**Background**
Server rooms feed each machine from a power strip or a battery supply through a short mains cord. Technicians need an earthed extension cord with a C14-type plug at one end and a C13 connector at the other. It also lengthens appliance leads on desks. Colour tells one feed from another; this order is blue.

**Goals**
- Carry 10 A at 250 V AC continuously, losing no more than 5 W per metre (copper at 20 °C).
- Reach at least 2 m, face to face.
- Come apart by hand, without tools, at 10 to 50 N.
- Show blue on the cord and on both hand grips.
- 500,000 cords a year.

**Constraints**
- Faces to IEC 60320, C13 and sheet E. The connector enters a recess 24.25 x 16.3 mm and 17 mm deep, with two chamfered corners, one way up only. The plug offers the same recess. Pins are 2 x 4 mm; line and neutral are 14 mm apart and 12 mm long; earth is 4 mm off their line and 15 mm long, so it connects first.
- Each end at most 75 mm long, 32 mm wide and 24 mm high, because of neighbouring cords and rack doors.
- A 60 N pull on the cord at either end must not load the electrical joints. If a cord is torn out, earth parts last.
- The cord may hang bent at 90° right behind either end.
- At least 3 mm between bare parts of different poles, through air or along a surface.
- Dry rooms up to 40 °C, IP20; inlet pins may reach 70 °C. Insulation that supports live metal is flame-retardant, V0.

The maker is a cord-set firm with wire processing, plastics moulding, presswork, turning, heading, plating, welding and hand assembly. It can buy cable, strip, wire, screws, terminals and finished mouldings.

**Design reasoning**

## What the rack does to a cord

Three loads size the design:

- **Current:** 10 A in line and neutral; earth carries current only in a fault.
- **Pull:** 60 N on the sheath at either end.
- **Mating:** up to 50 N shared by three poles, about 17 N each.

The coupler faces are fixed, so the free choices are the copper, how the ends are built, and how the contacts stay springy inside them.

## Choices weighed

| Question | Option | At the brief's limits | Result |
|---|---|---|---|
| Copper per pole | 0.75 mm² | 2 x 10² x 0.026 Ω/m = 5.2 W/m | over 5 W/m |
| | **1.0 mm²** | 2 x 10² x 0.0195 Ω/m = 3.9 W/m | chosen |
| | 1.5 mm² | 2.7 W/m with half as much copper again | stiffer, for no stated need |
| Ends | Screwed shells | 6 terminals a cord, 3 million a year to tighten | loses |
| | **Bodies moulded on the cord** | strain relief and cover in one shot | chosen |
| Connector contacts | Moulded straight into soft plastic | melt fills the space the leaves need to spread | loses |
| | One-piece block loaded from the rear | a 3.8 mm contact must pass, leaving 0.7 mm a side round a 2.4 mm core for melt | loses |
| | **Tray with a lid** | closes round each core | chosen |
| Pins | Moulded into the shroud, then crimped | dies must work between poles 8 mm apart, with walls between them | loses |
| | **Crimped in the open, then pressed in** | needs access behind the pins | chosen |

The cable is H05VV-F 3G1.0, 7 mm across. With 2.3 m of it between the two moulded ends, the cord measures about 2.4 m from face to face, which leaves slack for routing.

## Holding the pins true

A soft plug would let the pins wander when warm, so the shroud is a hard nylon moulding. Its floor is 4 mm thick. The front half has slots for the blades; the rear half has round bores for 4.6 mm shanks. Both are 0.06 mm tight, and the step between them sets how far the pins stand out.

Behind the floor is a trough-shaped skirt, open on the earth side. A fork enters there to back all three shanks while the shroud is pressed on, and the melt later fills the same space. Two barriers separate the poles past the ends of the pins.

The pins are solid brass. Each ends in a tube with a 1.5 mm bore, closed to a 2.15 mm hexagon. That leaves 0.87 mm² for the strands, a squeeze of 13%.

## A spring that must survive being moulded in

Each contact is a U of 0.7 mm phosphor bronze with two leaves 3.75 mm wide. They close to 1.6 mm, so a 2 mm blade spreads each by 0.2 mm. For a cantilever of 9.9 mm, 3EIδ/L³ gives about 7 N; the fold stiffens the root, so I estimate 8 N. Six leaves x 8 N x 0.3 friction = 14 N to separate the connector.

Force goes with the cube of thickness. Strip of 0.5 mm would give about 5 N in total, below the 10 N floor. Strip of 0.6 mm would have to spread by 0.3 mm to grip as hard, at an estimated peak root stress of 570 MPa, close to the 600 MPa yield. Stress goes with thickness times spread, so the 0.7 mm strip sees 570 x 0.7/0.6 x 0.2/0.3 = about 440 MPa.

The contact sits in a trough 4.4 mm wide at the rim. After draft, at least 0.2 mm stays free on each side of its box, so it can follow a blade 0.2 mm off centre and both leaves still spread alike. With only 0.1 mm free, one leaf would spread by 0.3 mm and reach about 665 MPa, past yield. The trough widens to 5 mm round the flared tips. A tongue on its floor stops the contact from being pulled forward, and a step on the lid stops it from being pushed back.

The lid has a plug 0.06 mm tight in each trough. Melt pressure pushes the lid onto its rim and the walls onto the plugs. The cores leave through 2.2 mm saddles that squeeze their 2.4 mm insulation.

## Keeping a pull off the crimps

Both bodies are flexible PVC, which fuses to the PVC sheath. The smaller unslotted band is in the connector: about 6 mm long, or 130 mm² round the sheath. At 60 N it sees 0.5 MPa of shear. In the plug, PVC passes through two 5 x 3 mm windows in the skirt: 60 N / 29 mm² = 2.1 MPa.

If a sheath does slip, line and neutral have about 0.5 mm of spare length. The earth core lies in a bow with 2.6 mm or more, so it comes taut last.

Each tail has slots from alternate sides, four on the plug and five on the connector, to spread a bend. Low ribs on both grips, and a flange 1.5 mm proud of the connector's waist on each side, give fingers a hold.

## Making half a million

| Piece, per cord | Material | Process | What it asks of the shape |
|---|---|---|---|
| Cable, 1 | copper, PVC | bought on reels, cut and stripped | gentle bends |
| Shroud, 1 | PA6 V0, black | injection moulding | 0.6° draft; a slide for each window |
| Power pin, 2; earth pin, 1 | brass C260, nickel | cold heading, then plating | no undercut; a flat shank back to press on |
| Socket contact, 3 | phosphor bronze, tin | progressive die | one strip thickness; 1.2 mm inside bend |
| Contact housing, 1 | PBT-GF30 V0 | injection moulding | troughs open one way; a slide for the entry slots |
| Housing cap, 1 | PBT-GF30 V0 | injection moulding | all plugs drawn one way |
| Plug body, connector body, 1 each | PVC, blue | moulded over the wired ends | parting on the mid plane; drafted sides and slots |

Heading suits 1.5 million pins a year. Turning them from 4.6 mm bar would cut away about half the section along each blade.

The connector's mould has to hold the hard housing in place. Three shouldered blades carry its front, one pin stands in a hole in the cap and another bears on its back. The pins leave two small holes in the body.

## From reel to coil

1. Cut the cable, strip it and fan out the cores.
2. Crimp the three pins.
3. Press the shroud on while the fork backs the shanks.
4. Mould the plug body.
5. Crimp the three socket contacts on the far end.
6. Lay them in the housing and press the cap on.
7. Mould the connector body.
8. Test continuity, polarity and insulation; coil and pack.

## Check against the brief

| Target | Verdict |
|---|---|
| 5 W/m at 10 A | Met: 3.9 W/m |
| 2 m reach | Met: about 2.4 m |
| 10 to 50 N, by hand | Not yet met: 14 N at 0.3 friction, but 9.6 N at 0.2, and 7.2 N if the leaves also close 0.05 mm short. Before release the leaves must grip 1.4 times as hard: widened from 3.75 to about 5.3 mm they would, at the same stress, but the housing must make room for them. More spread instead would bring them close to yield |
| Blue cord and grips | Met |
| 500,000 a year | To be tested on the tooling |
| IEC faces, one way up | Met: the nose clears the recess walls by 0.25 to 0.6 mm a side at the floor; turned over, its corners foul by about 0.9 mm or more, even when pushed to one side |
| Earth connects first | Met: by 3 mm, or 2.7 mm after the contacts' play |
| 75 x 32 x 24 mm | Met: plug 64 x 29 x 20.5 mm; connector 66 x 26 x 17 mm |
| 60 N pull | To be tested: 0.5 MPa on the sheath bond, 2.1 MPa in the windows |
| Earth parts last | To be tested: 2.6 mm of slack against 0.5 mm |
| 90° bend at the ends | To be tested |
| 3 mm between poles | Met: 3.46 mm between pin shanks. In the connector, spread leaves are 2.7 mm apart straight through a 2 mm wall, but over 8 mm round it |
| 40 °C air, 70 °C pins | To be tested at a steady 10 A; the heating of crimps and contacts isn't worked out yet |
| IP20 | Met: contacts lie 5.9 mm or more behind the face, in slots 2.6 mm wide at the narrowest |
| V0 insulation | Met by the nylon and PBT; the PVC behind the pins is to be tested |

These weak spots remain:

- **No latch.** Friction alone holds the joint, so a snagged cord can unplug a server. The brief asks for parting by hand at 10 to 50 N and for no latch, so I accept this.
- **Thin housing wall.** It is 0.95 mm beside the contact tips and must survive the moulding pressure, estimated at 10 MPa. That isn't shown: the stress in the hot wall has to be calculated, and the wall thickened if it is too high.
- **No repair.** A damaged end means a new cord.
- **Stiff leaves.** An error of 0.05 mm in how far a leaf closes changes its force by a quarter, so the die must hold that bend closely.

design.py (build123d, millimetres) builds the pieces and their assembly, and ends with product, the parts list, where each made piece names the folder of its shop programs. Its other words: bodies: what moves as one, the first standing still; joins: how the copies of a body hold; cables: drawn only; order: each copy with the way it comes from, and how far; stands: false if it is held, hung or bolted down; mounted: what a wall, door or bench holds; set: formed after fitting; yearly: how many are made in a year; spec: the ratings, loads, sizes and flows of such a product; tools: tool points with their payload.

FILE: design.py
"""C14 to C13 power extension cord, 10 A 250 V, lying in a flat coil.

In the pieces of both ends the mating face is z = 0, the cord leaves along +z and earth is toward +y.
"""
from functools import cache
from math import cos, radians, sin, tan

from build123d import *


# IEC 60320 C13 and C14 (sheet E) faces
NOSE_W, NOSE_H, NOSE_L, NOSE_KEY, NOSE_R = 23, 15.8, 18, 4.6, 3
RECESS_W, RECESS_H, RECESS_L, RECESS_KEY, RECESS_R = 24.25, 16.3, 17, 4.7, 2.5
POLE_PITCH, EARTH_OFFSET = 14, 4
BLADE_T, BLADE_W, POWER_PIN_L, EARTH_PIN_L = 2, 4, 12, 15
ENTRY_W, ENTRY_H, FUNNEL = 2.6, 5.1, 2  # in the housing; they take the 2.5 x 5 gauge
MOUTH_W, MOUTH_H = 3.2, 5.8  # in the PVC skin
POLES = [(-POLE_PITCH / 2, -EARTH_OFFSET / 2), (0, EARTH_OFFSET / 2), (POLE_PITCH / 2, -EARTH_OFFSET / 2)]
EARTH = 1  # its place among the poles

# Mouldings
DRAFT, BODY_DRAFT, EDGE_R, CORNER_R = 0.6, 1.5, 0.8, 0.4
TIGHT, PLAY = 0.06, 0.1  # the interference of press fits, and a contact's play

# Cable H05VV-F 3G1.0, one unbroken length of 2.3 m; its two ends are pieces, and the run between them is only drawn
CORD_D = 7
CORE_D, LAY_R, LAY_ANGLES = 2.4, 1.5, (210, 90, 330)
COPPER_D, WIRE_D = 1.13, 1.05  # 1.0 mm2 of strands drawn as one wire, and as a crimp squeezes them by 13%
BARE_L, BARE_GAP = 4, 0.4  # conductor in a terminal; what is seen of it behind a pin
SHEATH_Z = 39  # where the sheath begins
PLUG_SLACK, CONNECTOR_SLACK = (0, 3.6), (3.7, 0)  # the earth core's bow, so that it is the last to be pulled taut
COIL_R, COIL_PITCH, COIL_TURNS = 35, 7.2, 6
RAMP_L = 28  # the leads rise over the coil in this length

# Shroud
SHROUD_W, SHROUD_H, SHROUD_L, SHROUD_KEY, SHROUD_R = 28.5, 20.5, 19, 6, 4
SKIRT_W, SKIRT_H, SKIRT_Y, SKIRT_END, SKIRT_WALL = 21.6, 12.5, -6.9, 38, 1.3
WINDOW_H, WINDOW_L, WINDOW_Y, WINDOW_Z = 5, 3, -1, 23
BORE_Z, SEAT_Z, BARRIER_T, BARRIER_END = 19, 21, 1.4, 30

# Pins
TIP_D, TIP_L, BLADE_R = 1.2, 2, 0.2
NECK_D, SHANK_D, SHANK_LEAD = 4.4, 4.6, 0.4  # the shank is knurled
TUBE_D, TUBE_BORE, TUBE_L, BELL_D, BELL_L, PIN_END = 2.5, 1.5, 4.4, 2, 0.4, 26.2
HEX_AF, HEX_Z, HEX_L = 2.15, 22.6, 2.8  # the crimp closes the tube's 3.14 mm2 of brass on 0.87 mm2 of copper

# Plug body
COLLAR_W, COLLAR_R, COLLAR_END, COLLAR_EDGE_R = 29, 4, 26, 1.5
PLUG_GRIP_W, PLUG_GRIP_H, PLUG_GRIP_R, PLUG_GRIP_END = 24.4, 16.4, 2, 41.5
PLUG_RIB_Z, PLUG_RIB_PITCH, PLUG_RIBS, PLUG_RIB_L, PLUG_RIB_W = 30, 4, 3, 14, 0.9
PLUG_TAIL_D, PLUG_TIP_D, PLUG_L = 14.6, 13.5, 64
PLUG_SLOT_Z, PLUG_SLOTS, PLUG_SLOT_REACH = 49, 4, 0.5

# Connector body; rows are (z, width, height, corner radius)
GRIP_ROWS = [(NOSE_L, 26, 17, 2.5), (22, 25.9, 16.8, 2.5), (26, 24.4, 16.2, 2.5), (30, 21, 15.1, 2.5),
             (34, 18, 14, 2.5), (37.5, 17.6, 13.4, 2.5)]
FLANGE_ROWS = [GRIP_ROWS[-1], (39.2, 20.6, 15.8, 2), (40.4, 20.6, 15.8, 2), (43, 14.8, 14.6, 6)]
RIB_Z, RIB_PITCH, RIBS, RIB_L, RIB_STEP, RIB_W = 26, 1.25, 9, 10.8, 0.45, 0.6
TAIL_D, TAIL_TIP_D, CONNECTOR_L = 14.4, 12.4, 66
SLOT_Z, SLOTS, SLOT_REACH = 45.7, 5, -0.8
DIMPLE_D, DIMPLE_Z = 1.3, 14.5
BACK_DIMPLE_Z = 22

SLOT_PITCH, SLOT_W, SLOT_DRAFT, RIB_H = 4, 1, 4.2, 0.3

# Socket contact in spring-temper CuSn6, about the blade's axis; a blade spreads each leaf 0.2 mm, against 8 N
STRIP_T, BEND_R, FOLD_Y, LEAF_Y, NECK_Y, WING_Y = 0.7, 1.2, 1.35, -2.4, 1.05, 0.2
LEAF_GAP, FLARE, FLARE_L = 1.54, 28, 1  # the waist's bend leaves 1.6 between the leaves
WAIST_Z, KNEE_Z, THROAT_Z, THROAT_L, BOX_Z, BOX_END = 7.1, 12.8, 13.6, 1.6, 17, 20
BARREL_Z, BARREL_END, CRIMP_W, CRIMP_H, CRIMP_R, WIRE_Y = 21, 24, 2.7, 2.2, 1, 2

# Contact housing, open toward -y, and its cap; a chamber's heights count from its blade's axis
HOUSING_W, HOUSING_Y, HUMP_W, HUMP_Y, HOUSING_R, RIM_Y = 20.9, 2.8, 7.4, 6.8, 2, -5.5
HOUSING_Z, CHAMBER_Z, STOP_Z, GLAND_Z, HOUSING_END = 1.8, 5.65, 14.1, 25, 27
CHAMBER_W, FLARE_W, FLARE_END = 4.4, 5, 7.2  # the flare's pocket lets the spread tips follow a blade that is off centre
ROOF_Y, STOP_Y, STOP_R, FLOOR_Y, FLOOR_R = -2.6, 2.7, 1.4, 3.35, 1.85
GLAND_D, GLAND_L = 2.2, 2.5  # squeezes a core's insulation
CAP_W, CAP_T, CAP_R, PIN_HOLE_L = 20.4, 1.2, 1.1, 1

# Where the ends lie, from the middle of the coil
PLUG = Plane((-17, 149.5, SHROUD_H / 2), x_dir=(1, 0, 0), z_dir=(0, -1, 0))
CONNECTOR = Plane((13.5, 160.5, GRIP_ROWS[0][2] / 2), x_dir=(-1, 0, 0), z_dir=(0, -1, 0))


def at(z):
    return Plane.XY.offset(z)


def slope(degrees):
    return tan(radians(degrees))


def keyed(w, h, key, r, draft=0):
    """The coupler's outline, with two chamfered corners on the earth side."""
    x, y, lean = w / 2, h / 2, slope(draft)
    side = [(x - y * lean, -y), (x, 0), (x - (y - key) * lean, y - key), (x - key, y)]
    with BuildSketch() as outline:
        Polygon(*side, *[(-u, v) for u, v in side[::-1]], align=None)
        fillet(outline.vertices().group_by(Axis.Y)[0], r)
        fillet(outline.vertices().filter_by_position(Axis.Y, 1, y + 1), r * 0.7)
    return outline.sketch


def grip_section(z, w, h, r):
    """A rounded oblong whose sides lean in from the parting plane."""
    x, y = w / 2 - h / 2 * slope(BODY_DRAFT), h / 2
    with BuildSketch(at(z)) as section:
        Polygon((x, -y), (w / 2, 0), (x, y), (-x, y), (-w / 2, 0), (-x, -y), align=None)
        fillet([v for v in section.vertices() if abs(v.Y) > 1], r)
    return section.sketch


def rib(length, width, y, z):
    """A low grip rib on the face at height y."""
    with BuildPart() as ridge:
        with BuildSketch(Plane.ZX.offset(y - RIB_H)):
            with Locations((z, 0)):
                SlotOverall(length, width + 0.2, rotation=90)
        extrude(amount=2 * RIB_H, taper=15)
    return ridge.part


def tail(z0, z1, d0, d1, first, count, reach, side):
    """The bend relief: a cone with slots that enter from the two sides in turn."""
    with BuildPart() as relief:
        with Locations(at(z0)):
            Cone(d0 / 2, d1 / 2, z1 - z0, align=(Align.CENTER, Align.CENTER, Align.MIN))
        fillet(relief.edges().sort_by(Axis.Z)[-1], EDGE_R)
        with BuildSketch(Plane.XZ):
            with Locations([(side * (-1) ** k * (d0 / 2 - reach), first + k * SLOT_PITCH) for k in range(count)]):
                SlotOverall(d0, SLOT_W)
        extrude(amount=d0, both=True, taper=-SLOT_DRAFT, mode=Mode.SUBTRACT)
    return relief.part


# ---------------------------------------------------------------- cable

def lay(k):
    """Where the core of pole k lies in the sheath."""
    return LAY_R * cos(radians(LAY_ANGLES[k])), LAY_R * sin(radians(LAY_ANGLES[k]))


def make_sheath(end):
    """The length of sheath that a body grips."""
    with BuildPart() as sheath:
        with BuildSketch(at(SHEATH_Z)):
            Circle(CORD_D / 2)
            with Locations([lay(k) for k in range(3)]):
                Circle(CORE_D / 2, mode=Mode.SUBTRACT)
        extrude(amount=end - SHEATH_Z)
    return sheath.part


def fanned(k, start, d, lead, slack, end):
    """A core or its conductor, of diameter d, from its pole into the sheath and on to the end of the tail."""
    knees = [Vector(start), Vector(*lay(k), SHEATH_Z)]
    if k == EARTH:
        knees.insert(1, (knees[0] + knees[1]) / 2 + slack)
    with BuildPart() as core:
        with BuildLine():
            for a, b in zip(knees, knees[1:]):
                arc = TangentArc(a, (a + b) / 2, tangent=(0, 0, 1))
                TangentArc(arc @ 1, b, tangent=arc % 1)
            Line(knees[-1], (*lay(k), end))
        with BuildSketch(Plane(start)):
            Circle(d / 2)
        sweep()
        with BuildSketch(Plane(start)):  # the end that is crimped
            Circle(WIRE_D / 2)
        extrude(amount=-lead)
    return core.part


def plug_core(k, d=CORE_D):
    return fanned(k, (*POLES[k], PIN_END + BARE_GAP), d, BARE_L + BARE_GAP, PLUG_SLACK, PLUG_L)


def connector_core(k, d=CORE_D):
    x, y = POLES[k]
    return fanned(k, (x, y + WIRE_Y, HOUSING_END), d, GLAND_L + BARE_L, CONNECTOR_SLACK, CONNECTOR_L)


def make_plug_conductor(k):
    return plug_core(k, COPPER_D)


def make_connector_conductor(k):
    return connector_core(k, COPPER_D)


def make_plug_insulation(k):
    with BuildPart() as insulation:
        add(plug_core(k))
        add(make_plug_conductor(k), mode=Mode.SUBTRACT)
    return insulation.part


def make_connector_insulation(k):
    with BuildPart() as insulation:
        add([connector_core(k), gland(*POLES[k])])  # drawn as the housing squeezes it
        add(make_connector_conductor(k), mode=Mode.SUBTRACT)
    return insulation.part


def cord_end(core, end):
    """The stripped end of the cable as it lies in a mould."""
    with BuildPart() as cord:
        with BuildSketch(at(SHEATH_Z)):
            Circle(CORD_D / 2)
        extrude(amount=end - SHEATH_Z + 20)
        add([core(k) for k in range(3)])
    return cord.part


def half_turn(x0, x1, y, z):
    """Points and headings on half a circle, anticlockwise from x0 to x1."""
    middle, r = (x0 + x1) / 2, (x0 - x1) / 2
    return [((middle + r * cos(a), y + r * sin(a), z), (-r * sin(a), r * cos(a), 0)) for a in map(radians, range(0, 180, 30))]


def cord_run(radius=0, angle=0):
    """The cable from the plug's tail, round the coil and back over it to the connector's tail.

    With a radius and an angle: one of its cores, which are laid up half a turn so that each meets its own pole.
    """
    low, high, rim = CORD_D / 2, CORD_D / 2 + COIL_PITCH, COIL_R + (COIL_TURNS - 1) * COIL_PITCH
    first, last = PLUG.from_local_coords((0, 0, PLUG_L)), CONNECTOR.from_local_coords((0, 0, CONNECTOR_L))
    sides = [first.X] + [s * (COIL_R + k * COIL_PITCH) for k in range(COIL_TURNS) for s in (1, -1)]
    run = [(point, (0, -1, 0)) for point in (first, (first.X, rim, high), (first.X, RAMP_L, high))]
    run += [step for x0, x1 in zip(sides, sides[1:]) for step in half_turn(x0, x1, 0, low)]
    run += [((-rim, 0, low), (0, -1, 0)), *half_turn(-rim, last.X, -RAMP_L, high)]
    run += [(point, (0, 1, 0)) for point in ((last.X, -RAMP_L, high), (last.X, rim, high), last)]
    through = []
    for k, (point, heading) in enumerate(run):
        way, turn = Vector(heading).normalized(), radians(angle + 180 * k / (len(run) - 1))
        aside = Vector(-way.Y * cos(turn), way.X * cos(turn), sin(turn)) * radius
        through.append(["cord", [round(v, 2) for v in Vector(point) + aside], [round(v, 3) for v in way]])
    return through


# ---------------------------------------------------------------- plug

def window(reach):
    """A window in the skirt's side, which lets the PVC in at the floor and keys it"""
    with BuildPart() as way:
        with BuildSketch(Plane.YZ.offset(SKIRT_W / 2 - SKIRT_WALL)):
            with Locations((WINDOW_Y, WINDOW_Z)):
                RectangleRounded(WINDOW_H, WINDOW_L, EDGE_R)
        extrude(amount=reach, taper=-DRAFT)
    return way.part


@cache
def make_shroud():
    with BuildPart() as shroud:
        with BuildSketch(at(SHROUD_L)):
            add(keyed(SHROUD_W, SHROUD_H, SHROUD_KEY, SHROUD_R))
        extrude(amount=-SHROUD_L, taper=DRAFT)
        with BuildSketch(at(RECESS_L)):  # C14 recess
            add(keyed(RECESS_W, RECESS_H, RECESS_KEY, RECESS_R))
        extrude(amount=-RECESS_L, taper=-DRAFT, mode=Mode.SUBTRACT)
        fillet(shroud.edges().filter_by_position(Axis.Z, RECESS_L, RECESS_L + 0.1), CORNER_R)
        fillet(shroud.edges().group_by(Axis.Z)[0], EDGE_R)
        with BuildSketch(at(SHROUD_L)) as skirt:
            with Locations((0, SKIRT_Y + SKIRT_H / 2)):
                Rectangle(SKIRT_W, SKIRT_H)
            fillet(skirt.vertices().group_by(Axis.Y)[0], RECESS_R)
        extrude(amount=SKIRT_END - SHROUD_L, taper=DRAFT)
        with BuildSketch(at(SEAT_Z)):  # it is open along the earth side, for the fork that presses the pins home and for the air
            with Locations((0, SKIRT_Y + SKIRT_WALL)):
                RectangleRounded(SKIRT_W - 2 * SKIRT_WALL, 2 * SKIRT_H, RECESS_R - SKIRT_WALL, align=(Align.CENTER, Align.MIN))
        extrude(amount=SKIRT_END - SEAT_Z, taper=-DRAFT, mode=Mode.SUBTRACT)
        add([window(SKIRT_W), window(SKIRT_W).mirror(Plane.YZ)], mode=Mode.SUBTRACT)
        with BuildSketch(at(SEAT_Z)):  # barriers between the poles
            with Locations([(s * POLE_PITCH / 4, SKIRT_Y + SKIRT_H / 2) for s in (-1, 1)]):
                Rectangle(BARRIER_T, SKIRT_H - SKIRT_WALL / 2)
        extrude(amount=BARRIER_END - SEAT_Z, taper=DRAFT)
        with BuildSketch(at(RECESS_L)):
            with Locations(POLES):
                RectangleRounded(BLADE_T - TIGHT, BLADE_W - TIGHT, BLADE_R)
        extrude(amount=BORE_Z - RECESS_L, mode=Mode.SUBTRACT)
        with Locations([(x, y, SEAT_Z) for x, y in POLES]):
            Hole((SHANK_D - TIGHT) / 2, SEAT_Z - BORE_Z)
    return shroud.part


def pin_profile(length):
    """A pin as headed, as (radius, z): point, blade, a shank that seats in the shroud's bore, and a crimp tube with a bell mouth."""
    tip, floor = RECESS_L - length, PIN_END - TUBE_L
    diameters = [(0, tip), (TIP_D, tip), (NECK_D, tip + TIP_L), (NECK_D, BORE_Z), (SHANK_D, BORE_Z + SHANK_LEAD),
                 (SHANK_D, SEAT_Z), (TUBE_D, SEAT_Z), (TUBE_D, PIN_END), (BELL_D, PIN_END),
                 (TUBE_BORE, PIN_END - BELL_L), (TUBE_BORE, floor), (0, floor)]
    return [(d / 2, z) for d, z in diameters]


def headed(profile):
    with BuildPart() as pin:
        with BuildSketch(Plane.XZ):
            Polygon(*profile, align=None)
        revolve(axis=Axis.Z)
        with BuildSketch():  # IEC 60320 blade, 2 x 4
            Circle(SHANK_D)
            RectangleRounded(BLADE_T, BLADE_W, BLADE_R, mode=Mode.SUBTRACT)
        extrude(amount=BORE_Z, mode=Mode.SUBTRACT)
    return pin.part


@cache
def make_pin(length):
    """A pin as crimped: a hexagon die has closed its tube on the conductor."""
    with BuildPart() as pin:
        add(headed(pin_profile(length)))
        with BuildSketch(at(HEX_Z)):
            Circle(TUBE_D)
        extrude(amount=HEX_L, mode=Mode.SUBTRACT)
        with BuildSketch(at(HEX_Z)):
            RegularPolygon(HEX_AF / 2, 6, major_radius=False)
            Circle(WIRE_D / 2, mode=Mode.SUBTRACT)
        extrude(amount=HEX_L)
    return pin.part


def make_power_pin():
    return make_pin(POWER_PIN_L)


def make_earth_pin():
    return make_pin(EARTH_PIN_L)


def plug_form():
    """The outside of the plug body."""
    with BuildPart() as collar:
        with BuildSketch(Plane.ZX):
            Rectangle(COLLAR_END, COLLAR_W, align=(Align.MIN, Align.CENTER))
        extrude(amount=SHROUD_H / 2, taper=BODY_DRAFT)
        fillet(collar.faces().sort_by(Axis.Y)[-1].edges().filter_by(Axis.Z), COLLAR_R)
        fillet([e for e in collar.faces().sort_by(Axis.Z)[-1].edges() if e.center().Y > 1], COLLAR_EDGE_R)
    with BuildPart() as half:
        with BuildSketch(Plane.ZX) as plan:
            Rectangle(PLUG_GRIP_END, PLUG_GRIP_W, align=(Align.MIN, Align.CENTER))
            fillet(plan.vertices().group_by(Axis.X)[-1], PLUG_GRIP_R + 1)
        extrude(amount=PLUG_GRIP_H / 2, taper=BODY_DRAFT)
        fillet(half.faces().sort_by(Axis.Y)[-1].edges().sort_by(Axis.Z)[1:], PLUG_GRIP_R)
        add(collar)
        add([rib(PLUG_RIB_L, PLUG_RIB_W, PLUG_GRIP_H / 2, PLUG_RIB_Z + k * PLUG_RIB_PITCH) for k in range(PLUG_RIBS)])
        split(bisect_by=at(SHROUD_L))
    with BuildPart() as form:
        add(half)
        mirror(about=Plane.XZ)
        add(tail(PLUG_GRIP_END - PLUG_GRIP_R, PLUG_L, PLUG_TAIL_D, PLUG_TIP_D, PLUG_SLOT_Z, PLUG_SLOTS, PLUG_SLOT_REACH, -1))
    return form.part


def plug_insert():
    """What lies in the plug's mould: shroud, pins and the end of the cable."""
    with BuildPart() as insert:
        add(make_shroud())
        add([Pos(*p) * make_pin(n) for p, n in zip(POLES, (POWER_PIN_L, EARTH_PIN_L, POWER_PIN_L))])
        add(cord_end(plug_core, PLUG_L))
    return insert.part


def make_plug_body():
    with BuildPart() as body:
        add(plug_form())
        add(plug_insert(), mode=Mode.SUBTRACT)
    return body.solids().sort_by(SortBy.VOLUME)[-1]  # the melt doesn't reach the shut rooms


# ---------------------------------------------------------------- connector

def leaf_line():
    """The middle of a contact leaf as (x, z): root, knee, waist and flared tip."""
    wall, waist = BEND_R + STRIP_T / 2, (LEAF_GAP + STRIP_T) / 2
    return [(wall, BOX_Z), (wall, KNEE_Z), (waist, WAIST_Z),
            (waist + FLARE_L * sin(radians(FLARE)), WAIST_Z - FLARE_L * cos(radians(FLARE)))]


def channel(z0, z1, edge):
    """A length of the contact's U section, whose walls end at y = edge."""
    with BuildPart() as u:
        with BuildSketch(at(z0)):
            with Locations((0, FOLD_Y - 5)):
                SlotCenterToCenter(10, 2 * (BEND_R + STRIP_T), rotation=90)
                SlotCenterToCenter(10, 2 * BEND_R, rotation=90, mode=Mode.SUBTRACT)
        extrude(amount=z1 - z0)
        split(bisect_by=Plane.ZX.offset(edge))
    return u.part


def throat():
    """The U's fold runs out into the leaves on a slant, so that their roots have no notch."""
    inside = Face.extrude(Edge.make_circle(BEND_R, Plane((0, FOLD_Y, BOX_Z)), 0, 180), (0, 0, -BOX_Z))
    inside &= Solid.make_cylinder(20, 20, Plane((0, FOLD_Y, THROAT_Z), z_dir=(0, -THROAT_L, BEND_R)))
    with BuildPart() as fold:
        thicken(inside, STRIP_T, normal_override=(0, 1, 0))
    return fold.part


def open_contact():
    """The contact without its barrel: two leaves on a U, whose shoulders bear on the cap, and a neck."""
    with BuildPart() as contact:
        with BuildSketch(Plane.XZ.offset(-FOLD_Y)):
            with BuildLine():
                FilletPolyline(*leaf_line(), radius=BEND_R + STRIP_T / 2)
            trace(line_width=STRIP_T)
        extrude(amount=FOLD_Y - LEAF_Y)
        mirror(about=Plane.YZ)
        add([throat(), channel(BOX_Z, BOX_END, LEAF_Y), channel(BOX_END, BARREL_Z, NECK_Y)])
    return contact.part


@cache
def make_socket_contact():
    with BuildPart() as contact:
        add(open_contact())
        with BuildSketch(at(BARREL_Z)):  # the barrel as crimped
            with Locations((0, WIRE_Y)):
                RectangleRounded(CRIMP_W, CRIMP_H, CRIMP_R)
                Circle(WIRE_D / 2, mode=Mode.SUBTRACT)
        extrude(amount=BARREL_END - BARREL_Z)
    return contact.part


def slab(x, width, z0, z1, y, r=0):
    """A drafted block from the plane of the housing's rim to y, where its long edges are rounded by r."""
    with BuildPart() as block:
        with BuildSketch(Plane.ZX.offset(RIM_Y)):
            with Locations((z0, x)):
                Rectangle(z1 - z0, width, align=(Align.MIN, Align.CENTER))
        extrude(amount=y - RIM_Y)
        draft(block.faces().filter_by(Axis.Y, reverse=True), Plane((0, RIM_Y, 0), z_dir=(0, y - RIM_Y, 0)), DRAFT)
        if r:
            fillet(block.edges().filter_by(Axis.Z).filter_by_position(Axis.Y, y - 0.1, y + 0.1), r)
    return block.part


def gland(x, y):
    """Where a pole's core leaves the housing: half in the end wall, half in the cap."""
    with BuildPart() as way:
        with BuildSketch(Plane((x, y + WIRE_Y, HOUSING_END))):
            Circle(GLAND_D / 2)
        extrude(amount=-GLAND_L)
    return way.part


def entries():
    with BuildPart() as slots:
        with BuildSketch(at(CHAMBER_Z + 0.2)):  # C13 entry slots
            with Locations(POLES):
                Rectangle(ENTRY_W, ENTRY_H)
        extrude(amount=-CHAMBER_Z, taper=-FUNNEL)
    return slots.part

def tongue(x, y):
    """A round stop on a trough's floor, which stands in the contact's throat and keeps its tips off the front wall"""
    with BuildPart() as stop:
        with BuildSketch(Plane.ZX.offset(y + FOLD_Y + BEND_R)):
            with Locations((THROAT_Z + THROAT_L - PLAY - BEND_R, x)):
                Circle(BEND_R)
        extrude(amount=FLOOR_Y - FOLD_Y - BEND_R + PLAY, taper=-DRAFT)
    return stop.part

def chambers():
    """A trough a pole: wider where the leaves flare, with a tongue that stops the contact's fold and a saddle for the core."""
    with BuildPart() as rooms:
        for x, y in POLES:
            add([slab(x, FLARE_W, CHAMBER_Z, FLARE_END, y + STOP_Y, STOP_R),
                 slab(x, CHAMBER_W, CHAMBER_Z, GLAND_Z, y + STOP_Y, STOP_R),
                 slab(x, CHAMBER_W, STOP_Z, GLAND_Z, y + FLOOR_Y, FLOOR_R),
                 slab(x, CHAMBER_W, BARREL_END, HOUSING_END, y + WIRE_Y), gland(x, y)])
            add(tongue(x, y), mode=Mode.SUBTRACT)
    return rooms.part


@cache
def make_contact_housing():
    with BuildPart() as housing:
        add([slab(0, w, HOUSING_Z, HOUSING_END, y, HOUSING_R) for w, y in ((HOUSING_W, HOUSING_Y), (HUMP_W, HUMP_Y))])
        shoulders = housing.edges().filter_by(Axis.Z).filter_by_position(Axis.Y, HOUSING_Y - 0.1, HOUSING_Y + 0.1)
        fillet(shoulders.filter_by_position(Axis.X, -HUMP_W / 2, HUMP_W / 2), STOP_R)
        add([chambers(), entries()], mode=Mode.SUBTRACT)
    return housing.part


def dimples():
    """Left by the mould's two pins: one stands in a hole in the cap, the other bears on the housing's back."""
    with BuildPart() as pins:
        for y, z, way in ((RIM_Y - CAP_T + PIN_HOLE_L, DIMPLE_Z, -1), (HUMP_Y, BACK_DIMPLE_Z, 1)):
            with BuildSketch(Plane((0, y, z), z_dir=(0, way, 0))):
                Circle(DIMPLE_D / 2)
            extrude(amount=3, taper=-3)
    return pins.part


@cache
def make_housing_cap():
    """A lid with a tight plug in each trough; the melt's pressure presses lid and walls together."""
    with BuildPart() as cap:
        add(slab(0, CAP_W, HOUSING_Z, HOUSING_END, RIM_Y - CAP_T, CAP_R))
        for x, y in POLES:  # a plug props the trough's walls, steps down behind the contact's shoulders, and again onto the core
            add(slab(x, FLARE_W + TIGHT, CHAMBER_Z, FLARE_END, y + ROOF_Y))
            for z, height in ((CHAMBER_Z, ROOF_Y), (BOX_END + PLAY, WING_Y), (GLAND_Z, WIRE_Y)):
                add(slab(x, CHAMBER_W + TIGHT, z, HOUSING_END, y + height))
        add([dimples(), *[gland(*p) for p in POLES]], mode=Mode.SUBTRACT)
    return cap.part


def mouths():
    """The openings in the skin are wider than the housing's slots: the mould's blades have shoulders that the housing stands on."""
    with BuildPart() as ways:
        with BuildSketch(at(HOUSING_Z + 0.2)):
            with Locations(POLES):
                Rectangle(MOUTH_W, MOUTH_H)
        extrude(amount=-HOUSING_Z - 0.2, taper=-FUNNEL)
    return ways.part


def connector_form():
    """The outside of the connector body."""
    with BuildPart() as grip:
        loft([grip_section(*row) for row in GRIP_ROWS])
        fillet(grip.faces().sort_by(Axis.Z)[0].edges(), EDGE_R)
        for s in (-1, 1):
            split(bisect_by=Plane((0, 0, NOSE_L + 0.01), z_dir=(0, s * slope(DRAFT), 1)))
    with BuildPart() as flange:
        loft([grip_section(*row) for row in FLANGE_ROWS], ruled=True)
    with BuildPart() as form:
        with BuildSketch():  # C13 boss
            add(keyed(NOSE_W, NOSE_H, NOSE_KEY, NOSE_R, DRAFT))
        extrude(amount=NOSE_L + 1)
        fillet(form.faces().sort_by(Axis.Z)[0].edges(), EDGE_R)
        add([grip.part, flange.part])
        for k in range(RIBS):
            z = RIB_Z + k * RIB_PITCH
            face = grip.part.find_intersection_points(Axis((0, 0, z), (0, 1, 0)))[-1][0]
            ridge = rib(RIB_L - k * RIB_STEP, RIB_W, abs(face.Y), z)
            add([ridge, ridge.mirror(Plane.XZ)])
        add(tail(FLANGE_ROWS[-1][0], CONNECTOR_L, TAIL_D, TAIL_TIP_D, SLOT_Z, SLOTS, SLOT_REACH, 1))
        add([mouths(), dimples()], mode=Mode.SUBTRACT)
    return form.part


def connector_insert():
    """What lies in the connector's mould: the shut housing and the end of the cable."""
    with BuildPart() as insert:
        add([make_contact_housing(), make_housing_cap(), *[gland(*p) for p in POLES]])
        add(cord_end(connector_core, CONNECTOR_L))
    return insert.part


def make_connector_body():
    with BuildPart() as body:
        add(connector_form())
        add(connector_insert(), mode=Mode.SUBTRACT)
    return body.solids().sort_by(SortBy.VOLUME)[-1]  # the melt doesn't reach the shut rooms


if __name__ == "__main__":
    power_pin, contact = make_power_pin(), make_socket_contact()
    assembly = Compound(children=[
        PLUG.location * make_sheath(PLUG_L),  # Plug sheath-1
        PLUG.location * make_plug_insulation(0),  # Plug neutral insulation-1
        PLUG.location * make_plug_conductor(0),  # Plug neutral conductor-1
        PLUG.location * make_plug_insulation(1),  # Plug earth insulation-1
        PLUG.location * make_plug_conductor(1),  # Plug earth conductor-1
        PLUG.location * make_plug_insulation(2),  # Plug line insulation-1
        PLUG.location * make_plug_conductor(2),  # Plug line conductor-1
        PLUG.location * make_shroud(),  # Shroud-1
        *[PLUG.location * Pos(*p) * power_pin for p in POLES[::2]],  # Power pin
        PLUG.location * Pos(*POLES[1]) * make_earth_pin(),  # Earth pin-1
        PLUG.location * make_plug_body(),  # Plug body-1
        CONNECTOR.location * make_sheath(CONNECTOR_L),  # Connector sheath-1
        CONNECTOR.location * make_connector_insulation(0),  # Connector line insulation-1
        CONNECTOR.location * make_connector_conductor(0),  # Connector line conductor-1
        CONNECTOR.location * make_connector_insulation(1),  # Connector earth insulation-1
        CONNECTOR.location * make_connector_conductor(1),  # Connector earth conductor-1
        CONNECTOR.location * make_connector_insulation(2),  # Connector neutral insulation-1
        CONNECTOR.location * make_connector_conductor(2),  # Connector neutral conductor-1
        *[CONNECTOR.location * Pos(*p) * contact for p in POLES],  # Socket contact
        CONNECTOR.location * make_contact_housing(),  # Contact housing-1
        CONNECTOR.location * make_housing_cap(),  # Housing cap-1
        CONNECTOR.location * make_connector_body(),  # Connector body-1
    ])

CABLE = "mains cable H05VV-F 3G1.0, 300/500 V"
BLUE = "#2399d8 plastic"
COLOURS = {"neutral": "#2a55c8 plastic", "earth": "#8fbf2a plastic", "line": "#7a4a28 plastic"}
PLUG_WIRES = [f"Plug {pole} conductor-1" for pole in COLOURS]
CONNECTOR_WIRES = [f"Connector {pole} conductor-1" for pole in reversed(COLOURS)]
PLUG_CABLE = ["Plug sheath-1", *PLUG_WIRES, *[f"Plug {pole} insulation-1" for pole in COLOURS]]
CONNECTOR_CABLE = ["Connector sheath-1", *CONNECTOR_WIRES, *[f"Connector {pole} insulation-1" for pole in COLOURS]]
PINS = ["Power pin-1", "Earth pin-1", "Power pin-2"]
CONTACTS = ["Socket contact-1", "Socket contact-2", "Socket contact-3"]
IN_PLUG = ["Shroud-1", *PLUG_CABLE, *PINS]
IN_CONNECTOR = ["Contact housing-1", "Housing cap-1", *[copy for copy in CONNECTOR_CABLE if copy not in CONNECTOR_WIRES]]
FRONT = {"from": [0, 1, 0], "travel": 30}
product = {
    "name": "C14 to C13 power extension cord, 10 A 250 V",
    "yearly": 500000,
    "pieces": {
        **{f"{end} sheath": {"bought": CABLE, "material": "PVC", "finish": BLUE} for end in ("Plug", "Connector")},
        **{f"{end} {pole} insulation": {"bought": CABLE, "material": "PVC", "finish": colour}
           for end in ("Plug", "Connector") for pole, colour in COLOURS.items()},
        **{f"{end} {pole} conductor": {"bought": CABLE, "material": "copper", "finish": "copper"}
           for end in ("Plug", "Connector") for pole in COLOURS},
        "Shroud": {"folder": "shroud", "material": "PA6 V0", "finish": "black plastic"},
        "Power pin": {"folder": "power_pin", "material": "brass C260", "finish": "nickel", "set": True},
        "Earth pin": {"folder": "earth_pin", "material": "brass C260", "finish": "nickel", "set": True},
        "Plug body": {"folder": "plug_body", "material": "PVC", "finish": BLUE},
        "Socket contact": {"folder": "socket_contact", "material": "phosphor bronze", "finish": "tin", "set": True},
        "Contact housing": {"folder": "contact_housing", "material": "PBT-GF30 V0", "finish": "#d8d8d0 plastic"},
        "Housing cap": {"folder": "housing_cap", "material": "PBT-GF30 V0", "finish": "#d8d8d0 plastic"},
        "Connector body": {"folder": "connector_body", "material": "PVC", "finish": BLUE},
    },
    "bodies": {"cord": ["Plug body-1"]},  # the cable, the tails and the contact leaves flex in use
    "joins": [
        *[[pin, wire, "crimp"] for pin, wire in zip(PINS, PLUG_WIRES)],
        *[[contact, wire, "crimp"] for contact, wire in zip(CONTACTS, CONNECTOR_WIRES)],
        *[[pin, "Shroud-1", "press"] for pin in PINS],
        ["Housing cap-1", "Contact housing-1", "press"],
        *[["Plug body-1", copy, "overmould"] for copy in IN_PLUG],
        *[["Connector body-1", copy, "overmould"] for copy in IN_CONNECTOR],
    ],
    # In service it hangs between an outlet and an inlet, which hold its ends
    "stands": False, "mounted": ["Shroud-1", "Connector body-1"],
    "cables": [
        {"d": CORD_D, "finish": BLUE, "through": cord_run()},
        *[{"d": CORE_D, "finish": colour, "through": cord_run(LAY_R, angle)} for colour, angle in zip(COLOURS.values(), LAY_ANGLES)],
    ],
    "order": [
        {"put": PLUG_CABLE},
        {"put": PINS, **FRONT},  # crimped one by one, in the open
        {"put": ["Shroud-1"], **FRONT},  # pressed on while a fork from the earth side backs the three shanks
        {"put": ["Plug body-1"], "from": [0, -1, 0], "travel": 50},  # moulded in place, not pushed on
        {"group": "wired housing", "steps": [
            {"put": CONNECTOR_CABLE},
            {"put": CONTACTS, **FRONT},  # crimped from the reel
            {"put": ["Contact housing-1"], "from": [0, 0, -1], "travel": 20},
            {"put": ["Housing cap-1"], "from": [0, 0, 1], "travel": 20}]},
        {"put": ["@wired housing"], "from": [1, 0, 0], "travel": 30},  # it is on the far end of the same cable all along
        {"put": ["Connector body-1"], "from": [0, -1, 0], "travel": 70},  # moulded in place, not pushed on
    ],
    "spec": {
        "volts": 250, "ip": 20,
        "loads": [{"on": copy, "newtons": 60, "way": [0, -1, 0]} for copy in ("Plug sheath-1", "Connector sheath-1")],
        "mates": [["Connector body-1", "C13"], ["Shroud-1", "C14"]],
        "swap": {"pull": [0, -1, 0], "grip": "Connector body-1", "tools": False},  # no latch: the contacts hold it with about 14 N
        "amps": {copy: 10 for copy in PINS + CONTACTS},  # earth carries current only in a fault
        "live": {"Socket contact-1": 250, "Socket contact-3": 250},
    },
}
